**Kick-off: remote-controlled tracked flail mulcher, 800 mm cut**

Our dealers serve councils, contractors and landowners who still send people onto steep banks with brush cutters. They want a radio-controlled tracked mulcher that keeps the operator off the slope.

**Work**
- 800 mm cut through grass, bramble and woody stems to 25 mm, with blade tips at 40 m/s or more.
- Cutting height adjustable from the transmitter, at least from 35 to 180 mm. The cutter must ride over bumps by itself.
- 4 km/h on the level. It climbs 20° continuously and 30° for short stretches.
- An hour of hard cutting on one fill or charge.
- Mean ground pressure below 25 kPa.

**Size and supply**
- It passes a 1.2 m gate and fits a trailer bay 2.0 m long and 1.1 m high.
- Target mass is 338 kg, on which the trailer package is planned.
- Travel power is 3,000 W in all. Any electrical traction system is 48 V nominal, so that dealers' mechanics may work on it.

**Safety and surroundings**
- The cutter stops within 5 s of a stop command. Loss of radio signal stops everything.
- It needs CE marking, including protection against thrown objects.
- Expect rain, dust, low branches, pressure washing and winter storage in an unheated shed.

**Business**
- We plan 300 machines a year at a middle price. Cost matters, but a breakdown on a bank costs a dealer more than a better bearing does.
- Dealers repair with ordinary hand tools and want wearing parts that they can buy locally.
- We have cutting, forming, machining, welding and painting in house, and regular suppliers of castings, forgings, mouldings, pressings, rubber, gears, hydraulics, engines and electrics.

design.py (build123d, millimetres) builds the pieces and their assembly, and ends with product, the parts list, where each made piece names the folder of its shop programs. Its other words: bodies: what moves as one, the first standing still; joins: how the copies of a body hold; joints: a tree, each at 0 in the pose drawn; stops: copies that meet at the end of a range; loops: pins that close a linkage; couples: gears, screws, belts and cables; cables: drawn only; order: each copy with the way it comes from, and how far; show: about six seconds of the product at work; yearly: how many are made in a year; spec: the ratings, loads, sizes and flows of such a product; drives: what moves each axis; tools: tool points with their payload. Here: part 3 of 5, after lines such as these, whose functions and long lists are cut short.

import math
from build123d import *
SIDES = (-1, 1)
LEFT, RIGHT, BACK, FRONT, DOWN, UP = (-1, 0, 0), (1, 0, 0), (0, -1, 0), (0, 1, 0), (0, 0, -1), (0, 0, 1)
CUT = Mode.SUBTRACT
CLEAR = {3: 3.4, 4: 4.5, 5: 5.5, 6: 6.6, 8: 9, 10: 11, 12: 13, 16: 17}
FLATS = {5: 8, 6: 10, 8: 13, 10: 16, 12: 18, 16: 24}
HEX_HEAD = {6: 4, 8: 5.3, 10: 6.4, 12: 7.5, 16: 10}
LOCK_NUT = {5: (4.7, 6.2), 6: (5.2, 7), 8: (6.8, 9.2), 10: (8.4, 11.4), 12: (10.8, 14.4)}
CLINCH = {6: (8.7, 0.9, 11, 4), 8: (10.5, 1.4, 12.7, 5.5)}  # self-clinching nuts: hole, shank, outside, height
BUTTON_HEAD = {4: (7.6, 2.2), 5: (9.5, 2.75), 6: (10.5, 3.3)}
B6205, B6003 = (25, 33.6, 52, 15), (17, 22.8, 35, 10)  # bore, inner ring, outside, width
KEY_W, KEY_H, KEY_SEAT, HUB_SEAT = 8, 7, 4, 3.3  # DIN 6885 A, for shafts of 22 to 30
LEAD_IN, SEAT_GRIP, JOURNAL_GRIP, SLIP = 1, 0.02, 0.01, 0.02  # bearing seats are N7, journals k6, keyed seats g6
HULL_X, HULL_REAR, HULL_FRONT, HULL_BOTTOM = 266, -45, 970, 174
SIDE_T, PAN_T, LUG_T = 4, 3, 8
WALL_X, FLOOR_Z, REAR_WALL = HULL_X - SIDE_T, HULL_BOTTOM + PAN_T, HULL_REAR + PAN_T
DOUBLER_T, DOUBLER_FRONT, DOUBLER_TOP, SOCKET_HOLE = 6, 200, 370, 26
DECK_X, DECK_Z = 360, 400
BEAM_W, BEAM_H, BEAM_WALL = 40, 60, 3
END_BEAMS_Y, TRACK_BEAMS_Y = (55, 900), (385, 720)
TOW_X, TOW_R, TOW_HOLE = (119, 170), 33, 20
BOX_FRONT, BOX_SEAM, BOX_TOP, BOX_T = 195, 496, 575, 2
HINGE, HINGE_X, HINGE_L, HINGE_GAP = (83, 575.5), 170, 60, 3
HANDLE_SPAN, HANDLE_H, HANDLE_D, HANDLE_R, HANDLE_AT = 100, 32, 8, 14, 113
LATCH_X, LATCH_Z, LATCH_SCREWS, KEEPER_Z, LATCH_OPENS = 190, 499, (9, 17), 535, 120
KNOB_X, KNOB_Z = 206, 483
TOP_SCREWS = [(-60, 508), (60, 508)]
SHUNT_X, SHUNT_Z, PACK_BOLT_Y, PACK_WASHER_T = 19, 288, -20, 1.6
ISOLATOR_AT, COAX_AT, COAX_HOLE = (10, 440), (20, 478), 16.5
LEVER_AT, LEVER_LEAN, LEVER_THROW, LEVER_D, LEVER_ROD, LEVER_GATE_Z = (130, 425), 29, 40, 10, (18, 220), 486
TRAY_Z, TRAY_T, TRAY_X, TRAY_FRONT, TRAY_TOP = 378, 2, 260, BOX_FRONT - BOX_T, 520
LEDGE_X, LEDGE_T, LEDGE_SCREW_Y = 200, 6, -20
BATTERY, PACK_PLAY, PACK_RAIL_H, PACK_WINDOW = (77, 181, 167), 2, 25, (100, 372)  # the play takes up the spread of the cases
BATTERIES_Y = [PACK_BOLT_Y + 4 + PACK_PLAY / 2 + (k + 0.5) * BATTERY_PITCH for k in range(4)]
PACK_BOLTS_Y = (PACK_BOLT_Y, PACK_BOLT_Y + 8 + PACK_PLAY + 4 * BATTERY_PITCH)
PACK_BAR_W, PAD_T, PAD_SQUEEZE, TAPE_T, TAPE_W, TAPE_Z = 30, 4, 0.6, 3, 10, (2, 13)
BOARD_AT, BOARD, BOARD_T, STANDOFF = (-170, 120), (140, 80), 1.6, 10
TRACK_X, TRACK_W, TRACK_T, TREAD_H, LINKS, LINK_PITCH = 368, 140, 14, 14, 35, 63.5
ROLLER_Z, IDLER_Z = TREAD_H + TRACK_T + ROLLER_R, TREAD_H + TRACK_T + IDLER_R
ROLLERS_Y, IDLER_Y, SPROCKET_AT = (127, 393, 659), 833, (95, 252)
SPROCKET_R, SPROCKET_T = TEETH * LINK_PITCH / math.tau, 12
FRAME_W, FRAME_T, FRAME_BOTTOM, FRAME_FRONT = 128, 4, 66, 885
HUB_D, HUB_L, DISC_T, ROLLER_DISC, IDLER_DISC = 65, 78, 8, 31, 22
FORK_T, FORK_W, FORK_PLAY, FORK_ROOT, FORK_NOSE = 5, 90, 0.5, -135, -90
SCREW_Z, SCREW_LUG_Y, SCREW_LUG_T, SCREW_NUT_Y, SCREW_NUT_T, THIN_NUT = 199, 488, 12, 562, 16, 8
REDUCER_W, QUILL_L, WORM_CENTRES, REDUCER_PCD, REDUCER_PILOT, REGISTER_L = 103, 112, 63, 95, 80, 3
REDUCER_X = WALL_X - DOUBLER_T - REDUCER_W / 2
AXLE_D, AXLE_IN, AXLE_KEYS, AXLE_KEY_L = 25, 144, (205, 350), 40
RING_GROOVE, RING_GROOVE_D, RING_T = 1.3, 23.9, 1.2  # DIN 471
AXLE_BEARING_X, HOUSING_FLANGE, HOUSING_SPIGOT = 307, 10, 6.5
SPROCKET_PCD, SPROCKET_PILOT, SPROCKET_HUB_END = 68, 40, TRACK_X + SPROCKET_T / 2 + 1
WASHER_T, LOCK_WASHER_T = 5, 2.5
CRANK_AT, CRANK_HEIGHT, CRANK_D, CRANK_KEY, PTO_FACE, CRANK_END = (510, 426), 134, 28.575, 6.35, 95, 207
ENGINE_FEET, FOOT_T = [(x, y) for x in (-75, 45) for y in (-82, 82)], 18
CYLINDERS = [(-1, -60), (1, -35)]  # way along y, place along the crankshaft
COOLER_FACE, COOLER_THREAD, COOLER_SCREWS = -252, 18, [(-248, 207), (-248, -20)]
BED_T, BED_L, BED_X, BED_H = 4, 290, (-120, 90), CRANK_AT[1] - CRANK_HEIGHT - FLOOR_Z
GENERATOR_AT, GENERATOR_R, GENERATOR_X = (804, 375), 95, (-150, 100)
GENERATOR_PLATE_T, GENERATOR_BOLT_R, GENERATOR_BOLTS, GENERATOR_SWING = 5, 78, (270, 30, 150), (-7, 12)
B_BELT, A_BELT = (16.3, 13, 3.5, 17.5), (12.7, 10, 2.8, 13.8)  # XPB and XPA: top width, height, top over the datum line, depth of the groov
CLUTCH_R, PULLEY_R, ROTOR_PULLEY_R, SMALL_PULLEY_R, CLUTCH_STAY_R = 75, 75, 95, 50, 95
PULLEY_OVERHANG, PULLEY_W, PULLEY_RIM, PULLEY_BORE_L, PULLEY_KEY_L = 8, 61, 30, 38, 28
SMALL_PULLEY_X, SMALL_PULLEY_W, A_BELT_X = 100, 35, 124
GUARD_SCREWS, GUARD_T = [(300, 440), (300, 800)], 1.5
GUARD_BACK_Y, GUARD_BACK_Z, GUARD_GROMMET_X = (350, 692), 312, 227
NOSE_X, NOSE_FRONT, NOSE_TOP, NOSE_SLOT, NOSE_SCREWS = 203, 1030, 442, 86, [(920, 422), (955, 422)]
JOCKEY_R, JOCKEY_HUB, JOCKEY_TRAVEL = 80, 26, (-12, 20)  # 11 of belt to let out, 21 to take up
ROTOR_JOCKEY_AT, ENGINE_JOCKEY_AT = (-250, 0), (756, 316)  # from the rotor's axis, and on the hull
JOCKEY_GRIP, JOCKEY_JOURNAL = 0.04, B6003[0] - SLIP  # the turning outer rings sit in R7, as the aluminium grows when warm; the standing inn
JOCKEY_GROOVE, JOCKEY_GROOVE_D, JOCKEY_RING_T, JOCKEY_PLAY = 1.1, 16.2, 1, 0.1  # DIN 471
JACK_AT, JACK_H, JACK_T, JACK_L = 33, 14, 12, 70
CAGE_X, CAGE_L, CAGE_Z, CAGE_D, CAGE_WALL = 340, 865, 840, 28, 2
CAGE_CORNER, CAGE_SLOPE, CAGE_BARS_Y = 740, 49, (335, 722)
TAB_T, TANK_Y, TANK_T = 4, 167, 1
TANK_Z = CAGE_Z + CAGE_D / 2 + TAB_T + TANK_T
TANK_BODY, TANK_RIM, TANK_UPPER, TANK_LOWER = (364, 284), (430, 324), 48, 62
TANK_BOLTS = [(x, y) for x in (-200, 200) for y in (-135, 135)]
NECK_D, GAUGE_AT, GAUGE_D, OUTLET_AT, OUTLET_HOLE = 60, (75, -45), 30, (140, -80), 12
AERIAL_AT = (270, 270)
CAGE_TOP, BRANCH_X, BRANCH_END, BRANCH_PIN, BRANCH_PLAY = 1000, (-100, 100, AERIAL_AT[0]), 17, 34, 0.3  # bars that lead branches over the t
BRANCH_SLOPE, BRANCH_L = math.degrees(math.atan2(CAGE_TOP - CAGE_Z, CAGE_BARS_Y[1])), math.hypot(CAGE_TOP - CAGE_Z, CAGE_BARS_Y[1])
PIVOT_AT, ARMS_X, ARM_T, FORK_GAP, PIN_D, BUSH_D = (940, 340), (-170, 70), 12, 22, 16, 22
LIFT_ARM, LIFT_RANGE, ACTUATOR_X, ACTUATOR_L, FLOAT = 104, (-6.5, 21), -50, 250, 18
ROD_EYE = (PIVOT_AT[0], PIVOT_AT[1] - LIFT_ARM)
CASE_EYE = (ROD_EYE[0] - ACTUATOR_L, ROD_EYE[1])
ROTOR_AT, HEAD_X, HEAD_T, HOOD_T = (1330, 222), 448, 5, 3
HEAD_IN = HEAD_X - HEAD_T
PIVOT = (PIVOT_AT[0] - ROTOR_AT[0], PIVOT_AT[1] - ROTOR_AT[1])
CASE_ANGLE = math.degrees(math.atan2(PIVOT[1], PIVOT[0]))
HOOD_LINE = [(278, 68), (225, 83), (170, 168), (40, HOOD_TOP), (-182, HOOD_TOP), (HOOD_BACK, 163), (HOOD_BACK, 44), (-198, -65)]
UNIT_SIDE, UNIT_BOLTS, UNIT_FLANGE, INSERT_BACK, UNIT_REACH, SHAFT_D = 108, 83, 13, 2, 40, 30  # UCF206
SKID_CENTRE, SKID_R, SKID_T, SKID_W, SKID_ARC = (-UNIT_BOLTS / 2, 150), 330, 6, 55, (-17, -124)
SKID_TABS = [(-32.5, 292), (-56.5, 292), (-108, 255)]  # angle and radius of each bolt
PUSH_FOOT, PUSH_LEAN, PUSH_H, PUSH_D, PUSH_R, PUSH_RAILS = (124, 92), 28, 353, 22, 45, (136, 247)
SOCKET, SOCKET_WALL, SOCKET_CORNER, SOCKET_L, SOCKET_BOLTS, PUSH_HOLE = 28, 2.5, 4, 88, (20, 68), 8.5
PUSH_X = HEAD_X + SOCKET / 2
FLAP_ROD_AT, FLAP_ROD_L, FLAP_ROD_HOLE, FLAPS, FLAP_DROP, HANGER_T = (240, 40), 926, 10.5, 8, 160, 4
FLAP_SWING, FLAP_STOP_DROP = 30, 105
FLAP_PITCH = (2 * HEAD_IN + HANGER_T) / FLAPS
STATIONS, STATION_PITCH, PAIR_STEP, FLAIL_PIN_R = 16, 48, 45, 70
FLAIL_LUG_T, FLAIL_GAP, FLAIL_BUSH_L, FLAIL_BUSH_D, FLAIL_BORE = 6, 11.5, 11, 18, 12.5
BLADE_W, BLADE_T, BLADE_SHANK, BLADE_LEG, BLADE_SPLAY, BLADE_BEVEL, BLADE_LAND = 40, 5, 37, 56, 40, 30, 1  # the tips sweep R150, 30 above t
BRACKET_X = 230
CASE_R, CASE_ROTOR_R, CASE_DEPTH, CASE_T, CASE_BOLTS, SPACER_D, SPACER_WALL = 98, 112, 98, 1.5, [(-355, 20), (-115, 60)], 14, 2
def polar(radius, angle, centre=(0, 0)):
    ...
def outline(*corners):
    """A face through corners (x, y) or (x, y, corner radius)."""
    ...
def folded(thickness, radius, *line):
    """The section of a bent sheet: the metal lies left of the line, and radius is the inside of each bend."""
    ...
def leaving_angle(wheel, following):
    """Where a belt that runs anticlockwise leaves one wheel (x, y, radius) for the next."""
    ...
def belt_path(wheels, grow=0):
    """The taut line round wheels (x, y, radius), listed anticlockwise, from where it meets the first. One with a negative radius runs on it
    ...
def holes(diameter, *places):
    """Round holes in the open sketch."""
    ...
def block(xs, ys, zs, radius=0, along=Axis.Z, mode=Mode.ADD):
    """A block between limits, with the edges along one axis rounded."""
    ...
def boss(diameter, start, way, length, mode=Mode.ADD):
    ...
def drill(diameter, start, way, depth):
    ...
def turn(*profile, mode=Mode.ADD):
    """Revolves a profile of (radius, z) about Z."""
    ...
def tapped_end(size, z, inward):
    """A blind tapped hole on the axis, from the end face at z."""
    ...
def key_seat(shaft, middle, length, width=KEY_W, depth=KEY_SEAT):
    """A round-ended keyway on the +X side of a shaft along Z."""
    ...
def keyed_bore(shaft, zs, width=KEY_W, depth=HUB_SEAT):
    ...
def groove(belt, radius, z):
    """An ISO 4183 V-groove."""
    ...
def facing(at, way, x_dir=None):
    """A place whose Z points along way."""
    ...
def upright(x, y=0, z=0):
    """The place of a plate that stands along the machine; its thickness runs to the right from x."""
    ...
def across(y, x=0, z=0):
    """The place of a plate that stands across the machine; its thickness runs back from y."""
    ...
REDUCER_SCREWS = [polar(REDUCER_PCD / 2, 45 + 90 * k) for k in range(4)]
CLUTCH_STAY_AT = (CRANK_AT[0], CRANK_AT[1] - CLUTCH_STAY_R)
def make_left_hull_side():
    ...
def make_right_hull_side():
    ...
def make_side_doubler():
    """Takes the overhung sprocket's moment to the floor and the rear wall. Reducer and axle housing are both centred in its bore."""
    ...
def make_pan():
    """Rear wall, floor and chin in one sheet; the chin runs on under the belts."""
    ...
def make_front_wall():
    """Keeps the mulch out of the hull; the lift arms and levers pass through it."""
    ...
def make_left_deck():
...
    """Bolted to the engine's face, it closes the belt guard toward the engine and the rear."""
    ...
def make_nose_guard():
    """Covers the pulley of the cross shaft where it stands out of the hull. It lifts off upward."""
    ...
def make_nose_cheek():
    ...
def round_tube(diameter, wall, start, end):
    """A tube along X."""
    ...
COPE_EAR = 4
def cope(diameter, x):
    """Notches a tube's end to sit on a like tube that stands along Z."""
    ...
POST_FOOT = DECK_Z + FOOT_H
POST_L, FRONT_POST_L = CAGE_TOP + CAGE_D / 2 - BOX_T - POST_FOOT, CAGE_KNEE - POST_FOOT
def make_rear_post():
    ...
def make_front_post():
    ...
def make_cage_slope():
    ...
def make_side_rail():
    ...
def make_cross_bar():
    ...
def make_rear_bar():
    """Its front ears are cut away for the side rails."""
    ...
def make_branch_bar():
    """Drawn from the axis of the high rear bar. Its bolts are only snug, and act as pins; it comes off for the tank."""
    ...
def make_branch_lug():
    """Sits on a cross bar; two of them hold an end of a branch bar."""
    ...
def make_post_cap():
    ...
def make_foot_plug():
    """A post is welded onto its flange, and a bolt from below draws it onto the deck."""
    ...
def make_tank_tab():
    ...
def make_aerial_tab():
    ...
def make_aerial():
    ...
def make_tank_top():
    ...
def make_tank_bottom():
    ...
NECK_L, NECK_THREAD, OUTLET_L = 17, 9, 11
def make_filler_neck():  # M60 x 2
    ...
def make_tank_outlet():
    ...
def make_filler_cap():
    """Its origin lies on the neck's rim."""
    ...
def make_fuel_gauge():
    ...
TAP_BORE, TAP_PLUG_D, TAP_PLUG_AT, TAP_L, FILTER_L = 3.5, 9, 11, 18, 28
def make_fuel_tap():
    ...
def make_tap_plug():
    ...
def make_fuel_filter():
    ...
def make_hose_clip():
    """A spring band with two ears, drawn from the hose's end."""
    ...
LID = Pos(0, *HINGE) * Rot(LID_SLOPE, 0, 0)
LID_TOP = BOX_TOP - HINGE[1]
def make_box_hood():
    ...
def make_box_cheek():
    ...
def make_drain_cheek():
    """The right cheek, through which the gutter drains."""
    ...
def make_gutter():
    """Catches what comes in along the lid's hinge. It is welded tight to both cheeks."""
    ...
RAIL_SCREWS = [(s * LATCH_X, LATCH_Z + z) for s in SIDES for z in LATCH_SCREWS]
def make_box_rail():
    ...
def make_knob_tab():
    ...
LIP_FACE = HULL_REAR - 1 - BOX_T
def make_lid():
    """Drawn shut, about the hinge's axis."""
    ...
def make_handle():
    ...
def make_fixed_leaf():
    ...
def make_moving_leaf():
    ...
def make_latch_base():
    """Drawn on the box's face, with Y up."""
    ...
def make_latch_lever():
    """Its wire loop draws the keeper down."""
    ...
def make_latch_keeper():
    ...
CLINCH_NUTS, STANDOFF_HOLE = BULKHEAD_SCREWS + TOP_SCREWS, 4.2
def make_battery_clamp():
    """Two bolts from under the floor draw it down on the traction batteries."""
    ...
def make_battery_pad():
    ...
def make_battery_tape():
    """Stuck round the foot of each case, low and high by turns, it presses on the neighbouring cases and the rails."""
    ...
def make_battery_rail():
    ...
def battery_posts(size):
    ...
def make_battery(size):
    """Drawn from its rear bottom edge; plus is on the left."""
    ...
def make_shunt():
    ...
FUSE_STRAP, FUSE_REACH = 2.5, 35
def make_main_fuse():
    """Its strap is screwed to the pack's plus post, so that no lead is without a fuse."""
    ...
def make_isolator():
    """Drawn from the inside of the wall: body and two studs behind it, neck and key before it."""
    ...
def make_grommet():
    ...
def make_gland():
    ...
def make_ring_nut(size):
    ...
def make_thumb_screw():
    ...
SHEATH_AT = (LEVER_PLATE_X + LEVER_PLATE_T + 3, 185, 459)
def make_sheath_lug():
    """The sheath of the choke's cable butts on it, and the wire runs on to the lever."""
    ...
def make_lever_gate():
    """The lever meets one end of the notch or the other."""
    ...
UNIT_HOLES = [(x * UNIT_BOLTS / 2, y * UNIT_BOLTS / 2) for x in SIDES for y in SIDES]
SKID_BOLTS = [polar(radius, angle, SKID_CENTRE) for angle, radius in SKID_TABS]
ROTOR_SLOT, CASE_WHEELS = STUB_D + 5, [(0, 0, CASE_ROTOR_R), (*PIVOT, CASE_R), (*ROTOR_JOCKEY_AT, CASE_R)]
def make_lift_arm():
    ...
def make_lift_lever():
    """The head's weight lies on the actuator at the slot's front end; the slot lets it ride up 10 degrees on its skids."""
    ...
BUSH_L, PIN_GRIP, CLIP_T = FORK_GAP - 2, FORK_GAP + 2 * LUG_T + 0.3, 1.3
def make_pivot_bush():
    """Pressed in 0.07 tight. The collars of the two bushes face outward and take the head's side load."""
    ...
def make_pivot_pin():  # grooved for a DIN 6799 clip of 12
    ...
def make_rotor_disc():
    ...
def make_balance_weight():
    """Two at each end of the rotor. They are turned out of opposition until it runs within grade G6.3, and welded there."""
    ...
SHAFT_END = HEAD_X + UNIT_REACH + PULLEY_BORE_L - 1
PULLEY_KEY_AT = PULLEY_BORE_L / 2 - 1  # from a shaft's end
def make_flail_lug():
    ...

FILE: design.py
def make_flail_bush():
    with BuildPart() as part:
        boss(FLAIL_BUSH_D, (0, 0, 0), UP, FLAIL_BUSH_L)
        drill(FLAIL_BORE, (0, 0, 0), UP, FLAIL_BUSH_L)
    return part.part


BLADE_EYE = Pos(0, 0, BLADE_T) * Rot(0, -BLADE_SPLAY, 0) * Pos(-BLADE_SHANK, 0, 0)  # on the shank's inner face


def make_blade():
    """Half of a Y. The cutting leg lies flat, bevelled on both edges so that it can be turned round."""
    half, heel = BLADE_W / 2, polar(-BLADE_SHANK - BLADE_W / 2, BLADE_SPLAY, (0, BLADE_T))
    with BuildPart() as part:
        extrude(Plane.XZ * folded(BLADE_T, 10, (BLADE_LEG, BLADE_T), (0, BLADE_T), heel), half, both=True)
        with Locations(BLADE_EYE):
            drill(FLAIL_BUSH_D + 0.6, (0, 0, 0), DOWN, BLADE_T)
        with BuildSketch(Plane(BLADE_EYE)) as corners:
            with Locations((-half, 0)):
                Rectangle(2 * half, 3 * half)
            Circle(half, mode=CUT)
        extrude(corners.sketch, -BLADE_T, mode=CUT)
        run = (BLADE_T - BLADE_LAND) / math.tan(math.radians(BLADE_BEVEL))
        for s in SIDES:
            extrude(Plane.YZ * outline((s * half, BLADE_LAND), (s * half, BLADE_T), (s * (half - run), BLADE_T)), BLADE_LEG, both=True, mode=CUT)
    return part.part


CROSS_SHAFT_IN = BRACKET_X - UNIT_REACH - PULLEY_BORE_L + 1
CROSS_SHAFT_L = SHAFT_END - CROSS_SHAFT_IN


def make_cross_shaft():
    with BuildPart() as part:
        boss(SHAFT_D, (0, 0, 0), UP, CROSS_SHAFT_L)
        chamfer(part.edges().filter_by(GeomType.CIRCLE), LEAD_IN / 2)
        for z, inward in ((0, 1), (CROSS_SHAFT_L, -1)):
            tapped_end(10, z, inward)
            key_seat(SHAFT_D, z + inward * PULLEY_KEY_AT, PULLEY_KEY_L)
    return part.part


SLEEVE_D, SHAFT_GUARD_D = 35, 45


def make_shaft_sleeve():
    """Lies between the inner rings of the cross shaft's bearings, so that the end bolts don't draw these together."""
    with BuildPart() as part:
        round_tube(SLEEVE_D, CAGE_WALL, BRACKET_X - INSERT_BACK, HEAD_X + INSERT_BACK)
    return part.part


def make_shaft_guard():
    with BuildPart() as part:
        round_tube(SHAFT_GUARD_D, CAGE_WALL, HULL_X + 4, HEAD_IN)
    return part.part


def dished_pulley(radius):
    """Its web bears on a bearing's inner ring at z = 0, and its rim reaches back over that ring."""
    rim, dish, start, end = radius + B_BELT[2], radius - PULLEY_RIM, -PULLEY_OVERHANG, PULLEY_W - PULLEY_OVERHANG
    turn((0, 0), (dish, 0), (dish, start), (rim, start), (rim, end), (dish, end), (dish, PULLEY_BORE_L), (0, PULLEY_BORE_L))
    for z in GROOVES:
        groove(B_BELT, radius, z)
    keyed_bore(SHAFT_D, (0, PULLEY_BORE_L))


def make_pulley():
    with BuildPart() as part:
        dished_pulley(PULLEY_R)
    return part.part


def make_rotor_pulley():
    with BuildPart() as part:
        dished_pulley(ROTOR_PULLEY_R)
    return part.part


JOCKEY_COLLAR, JOCKEY_REACH = JOCKEY_HUB - 2 * B6003[3], UNIT_REACH + PULLEY_MIDDLE


def make_jockey_roller():
    """Larger than the driving pulleys, as it bends the belts backward. Dished on both sides."""
    seat, hub, end, floor, c = (B6003[2] - JOCKEY_GRIP) / 2, JOCKEY_HUB / 2, PULLEY_W / 2, JOCKEY_COLLAR / 2, 0.5
    with BuildPart() as part:
        half = [(15.5, floor), (seat, floor), (seat, hub - c), (seat + c, hub), (JOCKEY_R - 8, hub), (JOCKEY_R - 5, end), (JOCKEY_R - c, end), (JOCKEY_R, end - c)]
        turn(*half, *[(x, -z) for x, z in reversed(half)])
    return part.part


JOCKEY_SEAT = JOCKEY_REACH - WASHER_T - JOCKEY_HUB / 2
JOCKEY_SHANK, JOCKEY_RING_AT, JOCKEY_SLEEVE = JOCKEY_SEAT - JOCKEY_COLLAR, JOCKEY_SEAT + JOCKEY_HUB + JOCKEY_PLAY, JOCKEY_SEAT + JOCKEY_HUB + 4


def make_jockey_sleeve():
    """A bolt through the slot draws its foot onto a washer and the plate. The roller's bearings lie between its collar and a circlip."""
    r, root, far = JOCKEY_JOURNAL / 2, JOCKEY_GROOVE_D / 2, JOCKEY_RING_AT + JOCKEY_GROOVE
    with BuildPart() as part:
        turn((0, 0), (r - 0.5, 0), (r, 0.5), (r, JOCKEY_SHANK), (10.5, JOCKEY_SHANK), (10.5, JOCKEY_SEAT), (r, JOCKEY_SEAT),
             (r, JOCKEY_SLEEVE - LEAD_IN), (r - LEAD_IN, JOCKEY_SLEEVE), (0, JOCKEY_SLEEVE))
        turn((root, JOCKEY_RING_AT), (r, JOCKEY_RING_AT), (r, far), (root, far), mode=CUT)
        tapped_end(10, 0, 1)
    return part.part


def make_jack_block():
    """Its screw pushes a jockey along the slot, and keeps it from creeping back."""
    with BuildPart() as part:
        with BuildSketch():
            add(outline((-15, JACK_H), (-15, -13, 8), (15, -13, 8), (15, JACK_H)))
            holes(10, (0, 0))
        extrude(amount=JACK_T)
    return part.part


def make_case_band():
    """Rolled round both pulleys and the jockey; its seam is welded. The notch in its floor clears the skid's stay and drains the case."""
    rotor, pivot, jockey = CASE_WHEELS
    with BuildPart() as part:
        with BuildSketch():
            add(Face(belt_path(CASE_WHEELS, CASE_T)))
            add(Face(belt_path(CASE_WHEELS)), mode=CUT)
        extrude(amount=CASE_DEPTH)
        with Locations(Pos((pivot[0] + jockey[0]) / 2, (pivot[1] + jockey[1]) / 2) * Rot(0, 0, leaving_angle(pivot, jockey))):
            block((CASE_R - 5, CASE_R + 5), (-0.25, 0.25), (0, CASE_DEPTH), mode=CUT)
        with Locations(Pos(SKID_BOLTS[2]) * Rot(0, 0, leaving_angle(jockey, rotor))):
            block((-20, 20), (-28, 22), (-5, 16), 4, Axis.X, CUT)
    return part.part


def make_case_face():
    with BuildPart() as part:
        with BuildSketch():
            add(Face(belt_path(CASE_WHEELS, 1)))
            holes(CLEAR[8], *CASE_BOLTS)
        extrude(amount=CASE_T)
    return part.part


def make_case_spacer():
    with BuildPart() as part:
        round_tube(SPACER_D, SPACER_WALL, 0, CASE_DEPTH)
    return part.part


def make_skid():
    """Drawn about the centre of its curve, with a short flat at each end."""
    (start, end), heel, toe = SKID_ARC, 20, 30
    apex = polar(SKID_R / math.cos(math.radians(start - end) / 2), (start + end) / 2)
    with BuildPart() as part:
        extrude(folded(SKID_T, SKID_R - SKID_T, polar(heel, end - 90, polar(SKID_R, end)), apex, polar(toe, start + 90, polar(SKID_R, start))), SKID_W)
        drill(10, (*polar(toe / 2, start + 90, polar(SKID_R, start)), SKID_W / 2), (*polar(-1, start), 0), SKID_T)
    return part.part


STRUT_R = SKID_CENTRE[1] + UNIT_BOLTS / 2


def skid_bar(radius, hole):
    """A bar from its bolt, at the origin, out to the skid."""
    with BuildSketch() as bar:
        SlotCenterPoint((SKID_R, 0), (0, 0), 30)
        with Locations((-radius, 0)):
            Circle(SKID_R - SKID_T, mode=Mode.INTERSECT)
        holes(hole, (0, 0))
    return bar.sketch


def make_skid_tab():
    with BuildPart() as part:
        extrude(skid_bar(SKID_TABS[0][1], CLEAR[12]), SKID_T)
    return part.part

def make_skid_stay():
    with BuildPart() as part:
        extrude(skid_bar(SKID_TABS[2][1], CLEAR[12]), SKID_T)
    return part.part


def make_skid_strut():
    with BuildPart() as part:
        extrude(skid_bar(STRUT_R, CLEAR[10]), SKID_T)
    return part.part


def make_socket():
    with BuildPart() as part:
        with BuildSketch():
            RectangleRounded(SOCKET, SOCKET, SOCKET_CORNER)
            RectangleRounded(SOCKET - 2 * SOCKET_WALL, SOCKET - 2 * SOCKET_WALL, SOCKET_CORNER - SOCKET_WALL, mode=CUT)
        extrude(amount=SOCKET_L)
        for z in SOCKET_BOLTS:
            drill(CLEAR[8], (-SOCKET, 0, z), RIGHT, 2 * SOCKET)
    return part.part


def make_push_hoop():
    """Its sockets take the bending; the bolts through them are only snug, and act as pins."""
    with BuildPart() as part:
        with BuildLine(Plane.XZ):
            FilletPolyline((-PUSH_X, 0), (-PUSH_X, PUSH_H), (PUSH_X, PUSH_H), (PUSH_X, 0), radius=PUSH_R)
        with BuildSketch():
            with Locations((-PUSH_X, 0)):
                Circle(PUSH_D / 2)
                Circle(PUSH_D / 2 - CAGE_WALL, mode=CUT)
        sweep()
        for z in SOCKET_BOLTS:
            drill(PUSH_HOLE, (-2 * PUSH_X, 0, z), RIGHT, 4 * PUSH_X)
    return part.part


def make_push_rail():
    with BuildPart() as part:
        round_tube(PUSH_D, CAGE_WALL, COPE_EAR - PUSH_X, PUSH_X - COPE_EAR)
        for s in SIDES:
            cope(PUSH_D, s * PUSH_X)
    return part.part


FLAP_T, FLAP_EYE = 2, 5.5


def make_flap():
    """Its top edge is curled round the rod."""
    with BuildPart() as part:
        with BuildSketch(Plane.YZ):
            Circle(FLAP_EYE + FLAP_T)
            Circle(FLAP_EYE, mode=CUT)
            add(outline((0, 0), (10, 0), (10, -10), (0, -10)), mode=CUT)
            add(outline((FLAP_EYE, 0), (FLAP_EYE, -FLAP_DROP), (FLAP_EYE + FLAP_T, -FLAP_DROP), (FLAP_EYE + FLAP_T, 0)))
        extrude(amount=(FLAP_PITCH - HANGER_T) / 2 - 0.5, both=True)
    return part.part


LIP_WAY = (Vector(HOOD_LINE[0]) - Vector(HOOD_LINE[1])).normalized()


FLAP_STOP_AT = polar(FLAP_STOP_DROP, -90 - FLAP_SWING, polar(FLAP_EYE - CAGE_D / 2, -FLAP_SWING, FLAP_ROD_AT))
LIP_EDGE = Vector(HOOD_LINE[0]) + LIP_WAY.cross(Vector(UP)) * HOOD_T - Vector(FLAP_ROD_AT)
FLAP_RANGE = [-FLAP_SWING, math.floor(math.degrees(math.atan2(LIP_EDGE.Y, LIP_EDGE.X) + math.acos((FLAP_EYE + FLAP_T) / LIP_EDGE.length)))]


def make_flap_stop():
    """Growth pushes the flaps back against it, where they stay 40 clear of the flails."""
    with BuildPart() as part:
        round_tube(CAGE_D, CAGE_WALL, -HEAD_IN, HEAD_IN)
    return part.part


def make_flap_hanger():
    """Carries the rod between two flaps, square to the hood's lip."""
    rise = (Vector(FLAP_ROD_AT) - Vector(HOOD_LINE[1])).cross(LIP_WAY).Z - HOOD_T
    with BuildPart() as part:
        with BuildSketch():
            add(outline((-12, rise), (-12, -12, 10), (12, -12, 10), (12, rise)))
            holes(FLAP_ROD_HOLE + 0.5, (0, 0))
        extrude(amount=HANGER_T)
    return part.part


UNIT_STEP, SET_SCREW_AT, CAP_BEAD = 70, 35, 0.5


def make_bearing_housing():
    with BuildPart() as part:
        half = UNIT_SIDE / 2
        block((-half, half), (-half, half), (0, UNIT_FLANGE), 12)
        turn((0, 0), (41, 0), (41, UNIT_FLANGE), (39, 25), (UNIT_STEP / 2 - CAP_BEAD, 25), (UNIT_STEP / 2 - CAP_BEAD, 28), (UNIT_STEP / 2, 28), (UNIT_STEP / 2, 30),
             (UNIT_STEP / 2 - 1, 31), (0, 31))
        boss(8, (0, 36, 19), FRONT, 16)  # grease nipple
        drill(44.1, (0, 0, 0), UP, 31)
        for place in UNIT_HOLES:
            drill(12, (*place, 0), UP, UNIT_FLANGE)
    return part.part


def make_bearing_insert():
    with BuildPart() as part:
        turn((SHAFT_D / 2, INSERT_BACK), (22, INSERT_BACK), (22, UNIT_REACH), (SHAFT_D / 2, UNIT_REACH))
        drill(6, (0, 0, SET_SCREW_AT), FRONT, 22)  # one of its two set screws
    return part.part


def make_bearing_cap():
    r = UNIT_STEP / 2
    with BuildPart() as part:
        turn((r, 0), (r + 3, 0), (r + 3, 14), (r + 1, 16), (r, 36, 6), (0, 36), (0, 34), (r - 2, 34, 4), (r - 1, 16), (r, 14),
             (r, 3), (r - CAP_BEAD, 3), (r - CAP_BEAD, 2))
    return part.part


# ---------------------------------------------------------------- standard parts

def hexagon(flats, height):
    """A hexagon with chamfered corners, standing on z = 0."""
    corner, c = flats / math.sqrt(3), flats * 0.06
    extrude(outline(*[polar(corner, 60 * k) for k in range(6)]), height)
    turn((0, 0), (flats / 2, 0), (corner + 0.1, c), (corner + 0.1, height - c), (flats / 2, height), (0, height), mode=Mode.INTERSECT)


def make_bolt(size, length):
    with BuildPart() as part:
        hexagon(FLATS[size], HEX_HEAD[size])
        boss(size, (0, 0, 0), DOWN, length)
    return part.part


def make_nut(size, height=None):
    """A nylon-insert nut, or a plain one of the given height."""
    with BuildPart() as part:
        hexagon(FLATS[size], height or LOCK_NUT[size][0])
        if not height:
            boss(FLATS[size] * 0.85, (0, 0, 0), UP, LOCK_NUT[size][1])
        drill(size, (0, 0, 0), UP, 2 * size)
    return part.part


def key_socket(flats, top, depth):
    extrude(Plane.XY.offset(top) * outline(*[polar(flats / math.sqrt(3), 60 * k) for k in range(6)]), -depth, mode=CUT)


def make_cap_screw(length):
    with BuildPart() as part:
        turn((0, -length), (4, -length), (4, 0), (6.5, 0), (6.5, 7.2), (5.8, 8), (0, 8))
        key_socket(6, 8, 4.4)
    return part.part


def make_button_screw(size, length):
    head, height = BUTTON_HEAD[size]
    with BuildPart() as part:
        turn((0, -length), (size / 2, -length), (size / 2, 0), (head / 2, 0), (head / 2, height, height * 0.85), (0, height))
        key_socket(size - 2, height, height * 0.6)
    return part.part


def make_pan_screw(length):
    with BuildPart() as part:
        turn((0, -length), (1.5, -length), (1.5, 0), (2.8, 0), (2.8, 2.4, 1.3), (0, 2.4))
    return part.part


def make_ring(bore, outside, height, start=0):
    """Washers, bearing rings, standoffs and set screws."""
    with BuildPart() as part:
        boss(outside, (0, 0, start), UP, height)
        if bore:
            drill(bore, (0, 0, start), UP, height)
    return part.part


def make_clinch_nut(size):
    hole, shank, outside, height = CLINCH[size]
    with BuildPart() as part:
        turn((size / 2, -shank), (hole / 2, -shank), (hole / 2, 0), (outside / 2, 0), (outside / 2, height), (size / 2, height))
    return part.part


def make_e_clip():
    with BuildPart() as part:
        with BuildSketch():
            Circle(11.5)
            holes(12, (0, 0))
            add(outline((0, -5), (12, -5.5), (12, 5.5), (0, 5)), mode=CUT)
        extrude(amount=CLIP_T)
    return part.part


def make_circlip(bore, thickness, back, lug, eye):
    """DIN 471, as it sits in its groove."""
    with BuildPart() as part:
        with BuildSketch():
            with Locations((-0.6, 0)):
                Circle(bore / 2 + back - 0.6)
            with Locations((bore / 2 + lug - 2.9, 0)):
                RectangleRounded(5.8, 2.5 * lug, 2)
            holes(bore, (0, 0))
            holes(eye, *[(bore / 2 + eye, 1.6 * eye * s) for s in SIDES])
            with Locations((bore / 2, 0)):
                Rectangle(12, 2, mode=CUT)
        extrude(amount=thickness)
    return part.part


def make_key(length, width=KEY_W, height=KEY_H):
    """Lies along Z, standing on the YZ plane."""
    with BuildPart() as part:
        with BuildSketch(Plane((0, 0, 0), x_dir=UP, z_dir=RIGHT)):
            SlotOverall(length, width)
        extrude(amount=height)
    return part.part


# ---------------------------------------------------------------- places

def outward(side, x, y, z, x_dir=None):
    """A place on the left (-1) or right (1), looking away from the middle."""
    return facing((side * x, y, z), (side, 0, 0), x_dir)


def both_ends(middle, reach, y, z):
    return [facing((middle + s * reach, y, z), (s, 0, 0)) for s in SIDES]


def cheeks(middle, inside, thickness, y=0, z=0):
    """The places of two plates, each that far from a middle plane."""
    return [upright(middle - inside - thickness, y, z), upright(middle + inside, y, z)]


def on_axle(side, x):
    """Along a drive axle, turned so that a sprocket tooth stands in the track's first pocket."""
    return outward(side, x, *SPROCKET_AT, (0, *polar(1, leaving_angle(TRACK_WHEELS[-1], TRACK_WHEELS[0]))))


def on_head(place):
    return ROTOR_AT[0] + place[0], ROTOR_AT[1] + place[1]


FLIP = Rot(180, 0, 0)
ROLLERS = [(s * TRACK_X, y, ROLLER_Z) for s in SIDES for y in ROLLERS_Y]
IDLERS = [(s * TRACK_X, IDLER_Y, IDLER_Z) for s in SIDES]
WHEELS = ROLLERS + IDLERS
WHEEL_BEARINGS = [place for x, y, z in WHEELS for place in both_ends(x, HUB_L / 2 - B6205[3], y, z)]
ENGINE, HEAD, TANK = Pos(0, *CRANK_AT), Pos(0, *ROTOR_AT), Pos(0, TANK_Y, TANK_Z)
CRANK = facing((0, *CRANK_AT), RIGHT, UP)
COVERS = [ENGINE * cylinder_place(way, x) * Pos(0, 0, 270) for way, x in CYLINDERS]
PUSH = HEAD * Pos(0, *PUSH_FOOT) * Rot(-PUSH_LEAN, 0, 0)
LEVER = upright(0, *LEVER_AT) * Rot(0, 0, LEVER_LEAN)
TRAY_FACE = TRAY_Z + TRAY_T
BATTERIES = [Pos(-BATTERY[1] / 2, y, FLOOR_Z) * Rot(0, 0, -90) for y in BATTERIES_Y]
POSTS = [[(place * Pos(post)).position for post in battery_posts(BATTERY)] for place in BATTERIES]  # plus and minus of each
PACK_PLUS, PACK_MINUS, PACK_BAR = POSTS[-1][0], POSTS[0][1], Pos(0, 0, FLOOR_Z + BATTERY[2] + PAD_T - PAD_SQUEEZE)
AERIAL, GUARD_GROMMET = Pos(*AERIAL_AT, CAGE_Z + CAGE_D / 2), across(GUARD_BACK_Y[0] + TRAY_T, GUARD_GROMMET_X, CRANK_AT[1])
PINS = [*[(x, *PIVOT_AT) for x in ARMS_X], (ACTUATOR_X, *CASE_EYE), (ACTUATOR_X, *ROD_EYE)]
FLAIL_X = [(k - (STATIONS - 1) / 2) * STATION_PITCH for k in range(STATIONS)]
FLAIL_ANGLES = [PAIR_STEP * (k // 2 - 1) + 180 * (k % 2) - 90 for k in range(STATIONS)]  # opposed pairs on one turn of a helix: neither force nor couple is left
FLAILS = [HEAD * facing((x, 0, 0), RIGHT, (0, *polar(1, angle))) for x, angle in zip(FLAIL_X, FLAIL_ANGLES)]
FLAPS_X = [(k - (FLAPS - 1) / 2) * FLAP_PITCH for k in range(FLAPS)]
UNITS = [(outward(-1, HEAD_X, *ROTOR_AT, BACK), HEAD_T), (outward(1, HEAD_X, *ROTOR_AT), HEAD_T),  # rotor, then cross shaft; with the wall that each sits on
         (outward(1, HEAD_X, *PIVOT_AT), HEAD_T), (facing((BRACKET_X, *PIVOT_AT), LEFT, BACK), LUG_T)]
STRUT_HOLE = UNIT_HOLES[2]
UNIT_NUTS = [place * Pos(*at, -wall - HOOD_T * (k == 1 and at[1] < 0)) * FLIP for k, (place, wall) in enumerate(UNITS) for at in UNIT_HOLES]  # two lie on the slot's cover
PULLEYS = [outward(1, HEAD_X + UNIT_REACH, *ROTOR_AT), outward(1, HEAD_X + UNIT_REACH, *PIVOT_AT), facing((BRACKET_X - UNIT_REACH, *PIVOT_AT), LEFT)]
END_WASHERS = [*[on_axle(s, SPROCKET_HUB_END) for s in SIDES], *[place * Pos(0, 0, PULLEY_BORE_L) for place in PULLEYS], CRANK * Pos(0, 0, CRANK_END + 1)]
END_BOLTS = [place * Pos(0, 0, WASHER_T) for place in END_WASHERS]
ENGINE_BOLTS = [ENGINE * Pos(x, y, -CRANK_HEIGHT - BED_T) * FLIP for x, y in ENGINE_FEET]
GENERATOR_SEATS = [upright(GENERATOR_X[1] + GENERATOR_PLATE_T, *GENERATOR_AT) * Pos(at) for at in GENERATOR_HOLES]
CAGE_BOLTS = [facing((s * CAGE_X, y, DECK_Z - SIDE_T), DOWN) for y in (0, CAGE_L) for s in SIDES]
BRANCH_SEATS = [(0, CAGE_TOP, -BRANCH_SLOPE), (CAGE_BARS_Y[1], CAGE_Z, 180 - BRANCH_SLOPE)]  # on the high rear bar and the front cross bar
BRANCH_LUGS = [place * Rot(0, 0, turned) for y, z, turned in BRANCH_SEATS for x in BRANCH_X for place in cheeks(x, CAGE_D / 2 + BRANCH_PLAY, TAB_T, y, z)]
BRANCH_BARS = [upright(x, 0, CAGE_TOP) * Rot(0, 0, -BRANCH_SLOPE) for x in BRANCH_X]
BRANCH_PINS, BRANCH_SIDE = [place * Pos(at, 0, 0) for place in BRANCH_BARS for at in (BRANCH_PIN, BRANCH_L - BRANCH_PIN)], CAGE_D / 2 + BRANCH_PLAY + TAB_T
ON_WASHER = Pos(0, 0, LOCK_WASHER_T)
JOCKEYS = [HEAD * facing((HEAD_X, *ROTOR_JOCKEY_AT), RIGHT, (0, *polar(1, CASE_ANGLE - 90))), facing((BRACKET_X, *ENGINE_JOCKEY_AT), LEFT, UP)]  # X points into the belts
JOCKEY_BEARINGS = [place * Pos(0, 0, JOCKEY_REACH) * way * Pos(0, 0, JOCKEY_COLLAR / 2) for place in JOCKEYS for way in (FLIP, Pos())]
JOCKEY_BOLTS = [place * Pos(0, 0, -HEAD_T) * FLIP for place in JOCKEYS]
JACKS = [place * facing((0, 0, JACK_H), LEFT) for place in JOCKEYS]
TAP = TANK * facing((*OUTLET_AT, -TANK_LOWER - OUTLET_L), DOWN)
FILTER_AT, FILTER_WAY = Vector(40, 200, 724), Vector(-0.8, 0.6, 0)
FILTER, PUMP = facing(FILTER_AT, tuple(FILTER_WAY), UP), COVERS[0] * Pos(50, 10, 8)
NIPPLES = [TAP * Pos(0, 0, TAP_L), *[FILTER * way * Pos(0, 0, FILTER_L / 2) for way in (FLIP, Pos())], *[PUMP * facing((21, y, 30), way) for y, way in PUMP_PORTS]]

if __name__ == "__main__":
    ledge, track_beam, gusset, tow_lug = make_ledge(), make_track_beam(), make_gusset(), make_tow_lug()
    pivot_lug, actuator_lug, track_frame, tension_lug = make_pivot_lug(), make_actuator_lug(), make_track_frame(), make_tension_lug()
    wheel_hub, roller_disc, idler_disc, roller_axle, idler_axle = make_wheel_hub(), make_roller_disc(), make_idler_disc(), make_roller_axle(), make_idler_axle()
    idler_fork, tension_nut, fork_rib, slide_bush = make_idler_fork(), make_tension_nut(), make_fork_rib(), make_slide_bush()
    drive_axle, axle_housing, sprocket_hub, sprocket, end_washer = make_drive_axle(), make_axle_housing(), make_sprocket_hub(), make_sprocket(), make_end_washer()
    track, reducer, reducer_quill, track_motor = make_track(), make_reducer(), make_reducer_quill(), make_track_motor()
    rocker_cover, oil_cap, wheel_spacer, flap_hanger, lock_washer = make_rocker_cover(), make_oil_cap(), make_wheel_spacer(), make_flap_hanger(), make_ring(10.7, 21, LOCK_WASHER_T)
    rear_post, front_post, cage_slope, side_rail, cross_bar = make_rear_post(), make_front_post(), make_cage_slope(), make_side_rail(), make_cross_bar()
    post_cap, foot_plug, tank_tab, knob_tab = make_post_cap(), make_foot_plug(), make_tank_tab(), make_knob_tab()
    branch_bar, branch_lug = make_branch_bar(), make_branch_lug()
    fixed_leaf, moving_leaf, latch_base, latch_lever, latch_keeper = make_fixed_leaf(), make_moving_leaf(), make_latch_base(), make_latch_lever(), make_latch_keeper()
    battery, grommet, side_doubler, hose_clip = make_battery(BATTERY), make_grommet(), make_side_doubler(), make_hose_clip()
    jockey_roller, jockey_sleeve, jack_block, balance_weight = make_jockey_roller(), make_jockey_sleeve(), make_jack_block(), make_balance_weight()
    lift_arm, lift_lever, pivot_bush, pivot_pin = make_lift_arm(), make_lift_lever(), make_pivot_bush(), make_pivot_pin()
    rotor_disc, flail_lug, flail_bush, blade, pulley = make_rotor_disc(), make_flail_lug(), make_flail_bush(), make_blade(), make_pulley()
    case_spacer, skid, skid_tab, skid_stay = make_case_spacer(), make_skid(), make_skid_tab(), make_skid_stay()
    socket, push_rail, flap, bearing_housing, bearing_insert = make_socket(), make_push_rail(), make_flap(), make_bearing_housing(), make_bearing_insert()
    first_belt = make_vee_belt(B_BELT, [(*CRANK_AT, CLUTCH_R), (*ENGINE_JOCKEY_AT, -JOCKEY_R - B_BELT[2]), (*PIVOT_AT, PULLEY_R)])
    second_belt = make_vee_belt(B_BELT, [(0, 0, ROTOR_PULLEY_R), (*PIVOT, PULLEY_R), (*ROTOR_JOCKEY_AT, -JOCKEY_R - B_BELT[2])])
    outer_6205, inner_6205 = make_ring(B6205[1] + 0.1, *B6205[2:]), make_ring(B6205[0], B6205[1], B6205[3])
    outer_6003, inner_6003 = make_ring(B6003[1] + 0.1, *B6003[2:]), make_ring(B6003[0], B6003[1], B6003[3])
    bolt = {size: make_bolt(*size) for size in ((6, 16), (8, 16), (8, 25), (8, 45), (8, 50), (8, 120), (8, 200), (10, 25), (10, 30), (10, 35), (10, 40), (10, 45), (10, JACK_L),
                                                (12, 30), (12, 40), (12, 45), (16, 30), (16, 150))}
    button = {size: make_button_screw(*size) for size in ((5, 10), (5, 16), (6, 8), (6, 12), (6, 16))}
    nut, jam_nut, cap_screw, pan_screw = {size: make_nut(size) for size in (5, 6, 8, 10, 12)}, make_nut(16, THIN_NUT), {length: make_cap_screw(length) for length in (25, 35)}, make_pan_screw(5)
    axle_key, pulley_key, e_clip, clinch_nut, thumb_screw = make_key(AXLE_KEY_L), make_key(PULLEY_KEY_L), make_e_clip(), make_clinch_nut(6), make_thumb_screw()
    standoff, set_screw, ring_nut = make_ring(3, STANDOFF_HOLE, STANDOFF), make_ring(0, 6, 6, -6), make_ring_nut(22)
    slope = polar(1, CAGE_SLOPE)

    assembly = Compound(children=[
        make_pan(),  # Pan-1
        upright(-HULL_X) * make_left_hull_side(),  # Left hull side-1
        upright(WALL_X) * make_right_hull_side(),  # Right hull side-1
        Pos(0, 0, DECK_Z) * Rot(0, 180, 0) * make_left_deck(),  # Left deck-1
        Pos(0, 0, DECK_Z - SIDE_T) * make_right_deck(),  # Right deck-1
        *[place * side_doubler for place in cheeks(0, WALL_X - DOUBLER_T, DOUBLER_T)],  # Side doubler
        across(TRAY_FRONT + PAN_T) * make_bulkhead(),  # Bulkhead-1
        across(HULL_FRONT) * make_front_wall(),  # Front wall-1
        *[Pos(s * LEDGE_X, REAR_WALL, TRAY_Z) * ledge for s in SIDES],  # Ledge
        *[Pos(0, y, HULL_BOTTOM - BEAM_H / 2) * make_end_beam() for y in END_BEAMS_Y],  # End beam
        *[Pos(0, y, HULL_BOTTOM - BEAM_H / 2) * track_beam for y in TRACK_BEAMS_Y],  # Track beam
        *[Pos(s * (HULL_X + SILL_W / 2), 0, HULL_BOTTOM) * make_sill() for s in SIDES],  # Sill
        *[facing((s * HULL_X, y + s * SIDE_T / 2, FLOOR_Z), (0, -s, 0), (s, 0, 0)) * gusset for s in SIDES for y in TRACK_BEAMS_Y],  # Gusset
        *[upright(s * x - LUG_T / 2, 0, HULL_BOTTOM - TOW_R) * tow_lug for s in SIDES for x in TOW_X],  # Tow lug
        Pos(0, CRANK_AT[0], FLOOR_Z) * make_engine_bed(),  # Engine bed-1
        *[upright(x, CRANK_AT[0], FLOOR_Z) * make_bed_cheek() for x in (BED_X[0] - PAN_T, BED_X[1])],  # Bed cheek
        Pos(GENERATOR_X[1], *GENERATOR_AT) * make_generator_plate(),  # Generator plate-1
        Pos(BRACKET_X, ENGINE_JOCKEY_AT[0], 0) * make_jockey_post(),  # Jockey post-1
        *[place * pivot_lug for x in ARMS_X for place in cheeks(x, FORK_GAP / 2, LUG_T, *PIVOT_AT)],  # Pivot lug
        *[place * actuator_lug for place in cheeks(ACTUATOR_X, FORK_GAP / 2, LUG_T, *CASE_EYE)],  # Actuator lug
        Pos(HULL_X, LEVER_AT[0], LEVER_GATE_Z) * make_lever_gate(),  # Lever gate-1
        facing(SHEATH_AT, BACK) * make_sheath_lug(),  # Sheath lug-1
        *[place * make_battery_rail() for place in cheeks(0, BATTERY[1] / 2 + PACK_PLAY, PAN_T, 0, FLOOR_Z)],  # Battery rail

        *[Pos(s * TRACK_X, 0, 0) * track_frame for s in SIDES],  # Track frame
        *[across(SCREW_LUG_Y + SCREW_LUG_T, s * TRACK_X, SCREW_Z) * tension_lug for s in SIDES],  # Tension lug
        *[upright(s * TRACK_X - LUG_T / 2, SCREW_LUG_Y + SCREW_LUG_T / 2, HULL_BOTTOM - FRAME_T) * make_frame_rib() for s in SIDES],  # Frame rib
        *[upright(*at) * wheel_hub for at in WHEELS],  # Wheel hub
        *[place * roller_disc for x, y, z in ROLLERS for place in cheeks(x, ROLLER_DISC, DISC_T, y, z)],  # Roller disc
        *[place * idler_disc for x, y, z in IDLERS for place in cheeks(x, IDLER_DISC, DISC_T, y, z)],  # Idler disc
        *[place * outer_6205 for place in WHEEL_BEARINGS],  # Wheel bearing outer
        *[place * inner_6205 for place in WHEEL_BEARINGS],  # Wheel bearing inner
        *[upright(*at) * roller_axle for at in ROLLERS],  # Roller axle
        *[facing((x + s * HUB_L / 2, y, z), UP, (s, 0, 0)) * wheel_spacer for x, y, z in ROLLERS for s in SIDES],  # Wheel spacer
        *[place * bolt[16, 30] for x, y, z in ROLLERS for place in both_ends(x, FRAME_W / 2, y, z)],  # Roller bolt
        *[upright(*at) * idler_axle for at in IDLERS],  # Idler axle
        *[Pos(at) * idler_fork for at in IDLERS],  # Idler fork
        *[across(SCREW_NUT_Y + SCREW_NUT_T, s * TRACK_X, SCREW_Z) * tension_nut for s in SIDES],  # Tension nut
        *[place * fork_rib for s in SIDES for place in cheeks(s * TRACK_X, SCREW_NUT_W / 2 - FORK_T, FORK_T, SCREW_NUT_Y + SCREW_NUT_T, SADDLE_Z)],  # Fork rib
        *[place * make_fork_shoe() for s in SIDES for place in cheeks(s * TRACK_X, FORK_W / 2, LUG_T, IDLER_Y + FORK_ROOT + 5, HULL_BOTTOM - FRAME_T - FORK_PLAY)],  # Fork shoe
        *[place * slide_bush for x, y, z in IDLERS for place in both_ends(x, FORK_W / 2, y, z)],  # Slide bush
        *[place * bolt[12, 45] for x, y, z in IDLERS for place in both_ends(x, FORK_W / 2 + SLIDE_L, y, z)],  # Idler bolt
        *[across(SCREW_LUG_Y - 0.2, s * TRACK_X, SCREW_Z) * bolt[16, 150] for s in SIDES],  # Tension screw
        *[facing((s * TRACK_X, SCREW_LUG_Y + SCREW_LUG_T + y, SCREW_Z), FRONT) * jam_nut for s in SIDES for y in (0, THIN_NUT)],  # Thrust nut
        *[upright(s * REDUCER_X, *SPROCKET_AT) * reducer for s in SIDES],  # Worm reducer
        *[on_axle(s, REDUCER_X) * reducer_quill for s in SIDES],  # Reducer quill
        *[facing((s * REDUCER_X, SPROCKET_AT[0] + 95, SPROCKET_AT[1] + WORM_CENTRES), FRONT, (-s, 0, 0)) * track_motor for s in SIDES],  # Track motor
        *[on_axle(s, AXLE_IN) * drive_axle for s in SIDES],  # Drive axle
        *[on_axle(s, AXLE_IN + RING_AT + 0.05) * make_circlip(RING_GROOVE_D, RING_T, back=3, lug=4.4, eye=2) for s in SIDES],  # Axle circlip
        *[on_axle(s, x) * Pos(AXLE_D / 2 - KEY_SEAT, 0, 0) * axle_key for s in SIDES for x in AXLE_KEYS],  # Axle key
        *[outward(s, HULL_X, *SPROCKET_AT) * axle_housing for s in SIDES],  # Axle housing
        *[outward(s, HULL_X + HOUSING_FLANGE, *SPROCKET_AT) * Pos(at) * cap_screw[35] for s in SIDES for at in REDUCER_SCREWS],  # Housing screw
        *[on_axle(s, AXLE_BEARING_X) * outer_6205 for s in SIDES],  # Axle bearing outer
        *[on_axle(s, AXLE_BEARING_X) * inner_6205 for s in SIDES],  # Axle bearing inner
        *[on_axle(s, HUB_START) * sprocket_hub for s in SIDES],  # Sprocket hub
        *[on_axle(s, TRACK_X - SPROCKET_T / 2) * sprocket for s in SIDES],  # Sprocket
        *[on_axle(s, TRACK_X + SPROCKET_T / 2) * Pos(at) * cap_screw[25] for s in SIDES for at in SPROCKET_SCREWS],  # Sprocket screw
        *[place * end_washer for place in END_WASHERS + JOCKEYS],  # End washer
        *[place * lock_washer for place in END_BOLTS],  # End lock washer
        *[place * ON_WASHER * bolt[10, 25] for place in END_BOLTS],  # End bolt

        *[upright(s * TRACK_X) * track for s in SIDES],  # Track

        ENGINE * make_engine_block(),  # Engine block-1
        CRANK * make_crankshaft(),  # Crankshaft-1
        ENGINE * make_shroud(),  # Engine shroud-1
        ENGINE * facing((SHROUD_FACE, 0, 0), LEFT, BACK) * make_fan_grille(),  # Fan grille-1
        ENGINE * Pos(-75, 0, 274) * make_air_cleaner(),  # Air cleaner-1
        *[ENGINE * facing((-130, s * 108, 308), (0, s, 0), (-s, 0, 0)) * make_cleaner_latch() for s in SIDES],  # Cleaner latch
        *[place * rocker_cover for place in COVERS],  # Rocker cover
        *[place * oil_cap for place in [*[cover * facing((0, 22, 24), (0, 1, 1)) * Pos(0, 0, 38) for cover in COVERS], ENGINE * Pos(70, -10, 305)]],  # Oil cap
        PUMP * make_fuel_pump(),  # Fuel pump-1
        ENGINE * make_silencer(),  # Silencer-1
        *[place * lock_washer for place in ENGINE_BOLTS],  # Engine washer
        *[place * ON_WASHER * bolt[10, 25] for place in ENGINE_BOLTS],  # Engine bolt
        CRANK * Pos(CRANK_D / 2 - CRANK_KEY / 2, 0, CRANK_KEY_AT) * make_key(CRANK_KEY_L, CRANK_KEY, CRANK_KEY),  # Engine key-1
        CRANK * Pos(0, 0, SMALL_PULLEY_X) * make_generator_pulley(),  # Generator pulley-1
        CRANK * Pos(0, 0, CLUTCH_X) * make_clutch(),  # Clutch-1
        CRANK * Pos(0, 0, CLUTCH_X) * make_clutch_field(),  # Clutch field-1
        upright(HULL_X, *CLUTCH_STAY_AT) * bolt[10, 45],  # Stay bolt-1
        facing((WALL_X, *CLUTCH_STAY_AT), LEFT) * nut[10],  # Stay nut-1
        make_guard_back(),  # Guard back-1
        *[ENGINE * upright(PTO_FACE + TRAY_T, *at) * bolt[8, 16] for at in PTO_HOLES],  # Guard back bolt
        ENGINE * make_cooler_guard(),  # Cooler guard-1
        *[ENGINE * facing((COOLER_FACE - GUARD_T, y, z), LEFT) * button[6, 16] for y, z in COOLER_SCREWS],  # Cooler guard screw
        upright(GENERATOR_X[1], *GENERATOR_AT) * make_generator(),  # Generator-1
        upright(GENERATOR_X[1], *GENERATOR_AT) * make_generator_rotor(),  # Generator rotor-1
        *[place * lock_washer for place in GENERATOR_SEATS],  # Generator washer
        *[place * ON_WASHER * bolt[10, 25] for place in GENERATOR_SEATS],  # Generator bolt
        upright(A_BELT_X) * make_vee_belt(A_BELT, [(*CRANK_AT, SMALL_PULLEY_R), (*GENERATOR_AT, SMALL_PULLEY_R)]),  # Generator belt-1
        *[upright(x) * first_belt for x in FIRST_BELTS_X],  # Engine belt
        Pos(0, 0, DECK_Z) * make_belt_guard(),  # Belt guard-1
        *[Pos(x, y, DECK_Z + GUARD_T) * button[6, 16] for x, y in GUARD_SCREWS],  # Belt guard screw
        *[Pos(x, y, DECK_Z - SIDE_T) * FLIP * nut[6] for x, y in GUARD_SCREWS],  # Belt guard nut
        make_nose_guard(),  # Nose guard-1
        upright(NOSE_X - GUARD_T) * make_nose_cheek(),  # Nose cheek-1
        *[facing((GENERATOR_X[1], *at), LEFT) * bolt[6, 16] for at in NOSE_SCREWS],  # Nose bolt
        *[place * Pos(0, 0, JOCKEY_REACH) * jockey_roller for place in JOCKEYS],  # Jockey roller
        *[place * Pos(0, 0, WASHER_T) * jockey_sleeve for place in JOCKEYS],  # Jockey sleeve
        *[place * outer_6003 for place in JOCKEY_BEARINGS],  # Jockey bearing outer
        *[place * inner_6003 for place in JOCKEY_BEARINGS],  # Jockey bearing inner
        *[place * Pos(0, 0, WASHER_T + JOCKEY_RING_AT + 0.05) * make_circlip(JOCKEY_GROOVE_D, JOCKEY_RING_T, back=2.3, lug=3.8, eye=1.7) for place in JOCKEYS],  # Jockey circlip
        *[place * lock_washer for place in JOCKEY_BOLTS],  # Jockey washer
        *[place * ON_WASHER * bolt[10, 30] for place in JOCKEY_BOLTS],  # Jockey bolt
        *[place * Pos(0, 0, JACK_AT) * jack_block for place in JACKS],  # Jack block
        *[place * Pos(0, 0, JOCKEY_JOURNAL / 2 + JACK_L) * bolt[10, JACK_L] for place in JACKS],  # Jack screw

        *[facing((s * CAGE_X, 0, POST_FOOT), FRONT, UP) * rear_post for s in SIDES],  # Rear post
        *[facing((s * CAGE_X, CAGE_L, POST_FOOT), FRONT, UP) * front_post for s in SIDES],  # Front post
        *[facing((s * CAGE_X, CAGE_CORNER, CAGE_Z), (0, slope[1], slope[0]), (0, slope[0], -slope[1])) * cage_slope for s in SIDES],  # Cage slope
        *[facing((s * CAGE_X, 0, CAGE_Z), UP, FRONT) * side_rail for s in SIDES],  # Side rail
        Pos(0, 0, CAGE_Z) * make_rear_bar(),  # Rear bar-1
        *[place * cross_bar for place in [*[facing((0, y, CAGE_Z), FRONT) for y in CAGE_BARS_Y], Pos(0, 0, CAGE_TOP)]],  # Cross bar
        *[place * branch_lug for place in BRANCH_LUGS],  # Branch lug
        *[place * branch_bar for place in BRANCH_BARS],  # Branch bar
        *[place * Pos(0, 0, -BRANCH_SIDE) * FLIP * bolt[8, 50] for place in BRANCH_PINS],  # Branch bolt
        *[place * Pos(0, 0, BRANCH_SIDE) * nut[8] for place in BRANCH_PINS],  # Branch nut
        *[Pos(s * CAGE_X, 0, POST_FOOT + POST_L) * post_cap for s in SIDES],  # Post cap
        *[Pos(s * CAGE_X, y, DECK_Z) * foot_plug for y in (0, CAGE_L) for s in SIDES],  # Foot plug
        *[place * lock_washer for place in CAGE_BOLTS],  # Cage washer
        *[place * ON_WASHER * bolt[10, 25] for place in CAGE_BOLTS],  # Cage bolt
        *[TANK * Pos(x, y, -TANK_T - TAB_T) * Rot(0, 0, 180 * (y < 0)) * tank_tab for x, y in TANK_BOLTS],  # Tank tab
        AERIAL * make_aerial_tab(),  # Aerial tab-1
        AERIAL * Pos(0, 0, TAB_T) * make_aerial(),  # Aerial-1
        AERIAL * FLIP * make_ring_nut(12),  # Aerial nut-1
        TANK * make_tank_top(),  # Tank top-1
        TANK * Rot(0, 180, 0) * make_tank_bottom(),  # Tank bottom-1
        TANK * Pos(0, 0, TANK_UPPER) * make_filler_neck(),  # Filler neck-1
        TANK * Pos(0, 0, TANK_UPPER + NECK_L) * make_filler_cap(),  # Filler cap-1
        TANK * Pos(*GAUGE_AT, TANK_UPPER) * make_fuel_gauge(),  # Fuel gauge-1
        TANK * facing((*OUTLET_AT, -TANK_LOWER), DOWN) * make_tank_outlet(),  # Tank outlet-1
        TAP * make_fuel_tap(),  # Fuel tap-1
        TAP * Pos(0, 0, TAP_PLUG_AT) * make_tap_plug(),  # Tap plug-1
        FILTER * make_fuel_filter(),  # Fuel filter-1
        *[place * hose_clip for place in NIPPLES],  # Hose clip
        *[TANK * Pos(x, y, TANK_T) * bolt[6, 16] for x, y in TANK_BOLTS],  # Tank bolt
        *[TANK * Pos(x, y, -TANK_T - TAB_T) * FLIP * nut[6] for x, y in TANK_BOLTS],  # Tank nut

        make_box_hood(),  # Box hood-1
        upright(-HULL_X) * make_box_cheek(),  # Box cheek-1
        upright(HULL_X - BOX_T) * make_drain_cheek(),  # Drain cheek-1
        make_gutter(),  # Gutter-1
        across(REAR_WALL) * make_box_rail(),  # Box rail-1
        *[facing((s * KNOB_X, REAR_WALL + LUG_T * (s > 0), KNOB_Z), (0, -s, 0), (s, 0, 0)) * knob_tab for s in SIDES],  # Knob tab
        *[across(HULL_REAR, s * KNOB_X, KNOB_Z) * thumb_screw for s in SIDES],  # Thumb screw
        *[facing((x, BOX_FRONT, z), FRONT) * button[6, 12] for x, z in TOP_SCREWS],  # Box screw
        Pos(0, *HINGE) * make_lid(),  # Lid-1
        *[Pos(s * HINGE_X, *HINGE) * fixed_leaf for s in SIDES],  # Fixed leaf
        *[LID * Pos(s * HINGE_X, 0, 0) * moving_leaf for s in SIDES],  # Moving leaf
        LID * Pos(0, -HANDLE_AT, LID_TOP) * make_handle(),  # Handle-1
        *[LID * Pos(s * HANDLE_SPAN / 2, -HANDLE_AT, LID_TOP - BOX_T) * FLIP * button[5, 10] for s in SIDES],  # Handle screw
        *[across(HULL_REAR, s * LATCH_X, LATCH_Z) * latch_base for s in SIDES],  # Latch base
        *[across(HULL_REAR, s * LATCH_X, LATCH_Z) * latch_lever for s in SIDES],  # Latch lever
        *[across(LIP_FACE, s * LATCH_X, KEEPER_Z) * latch_keeper for s in SIDES],  # Latch keeper
        *[across(HULL_REAR - 1.2, x, z) * pan_screw for x, z in RAIL_SCREWS],  # Latch screw
        *[place * battery for place in BATTERIES],  # Traction battery
        *[place * Pos(0, 0, TAPE_Z[k % 2]) * make_battery_tape() for k, place in enumerate(BATTERIES)],  # Battery tape
        PACK_BAR * make_battery_clamp(),  # Battery clamp-1
        PACK_BAR * make_battery_pad(),  # Battery pad-1
        *[Pos(0, y, HULL_BOTTOM) * FLIP * make_ring(8.4, 16, PACK_WASHER_T) for y in PACK_BOLTS_Y],  # Battery washer
        *[Pos(0, y, HULL_BOTTOM - PACK_WASHER_T) * FLIP * bolt[8, 200] for y in PACK_BOLTS_Y],  # Battery bolt
        Pos(PACK_PLUS) * make_main_fuse(),  # Main fuse-1
        Pos(PACK_PLUS) * Pos(0, 0, FUSE_STRAP) * button[5, 10],  # Fuse screw-1
        facing((0, REAR_WALL, SHUNT_Z), FRONT) * make_shunt(),  # Shunt-1
        *[across(HULL_REAR, s * SHUNT_X, SHUNT_Z) * button[5, 10] for s in SIDES],  # Shunt screw
        upright(WALL_X, *ISOLATOR_AT) * make_isolator(),  # Isolator-1
        upright(HULL_X, *ISOLATOR_AT) * ring_nut,  # Isolator nut-1
        upright(HULL_X, *COAX_AT) * make_gland(),  # Gland-1
        facing((WALL_X, *COAX_AT), LEFT) * make_ring_nut(16),  # Gland nut-1
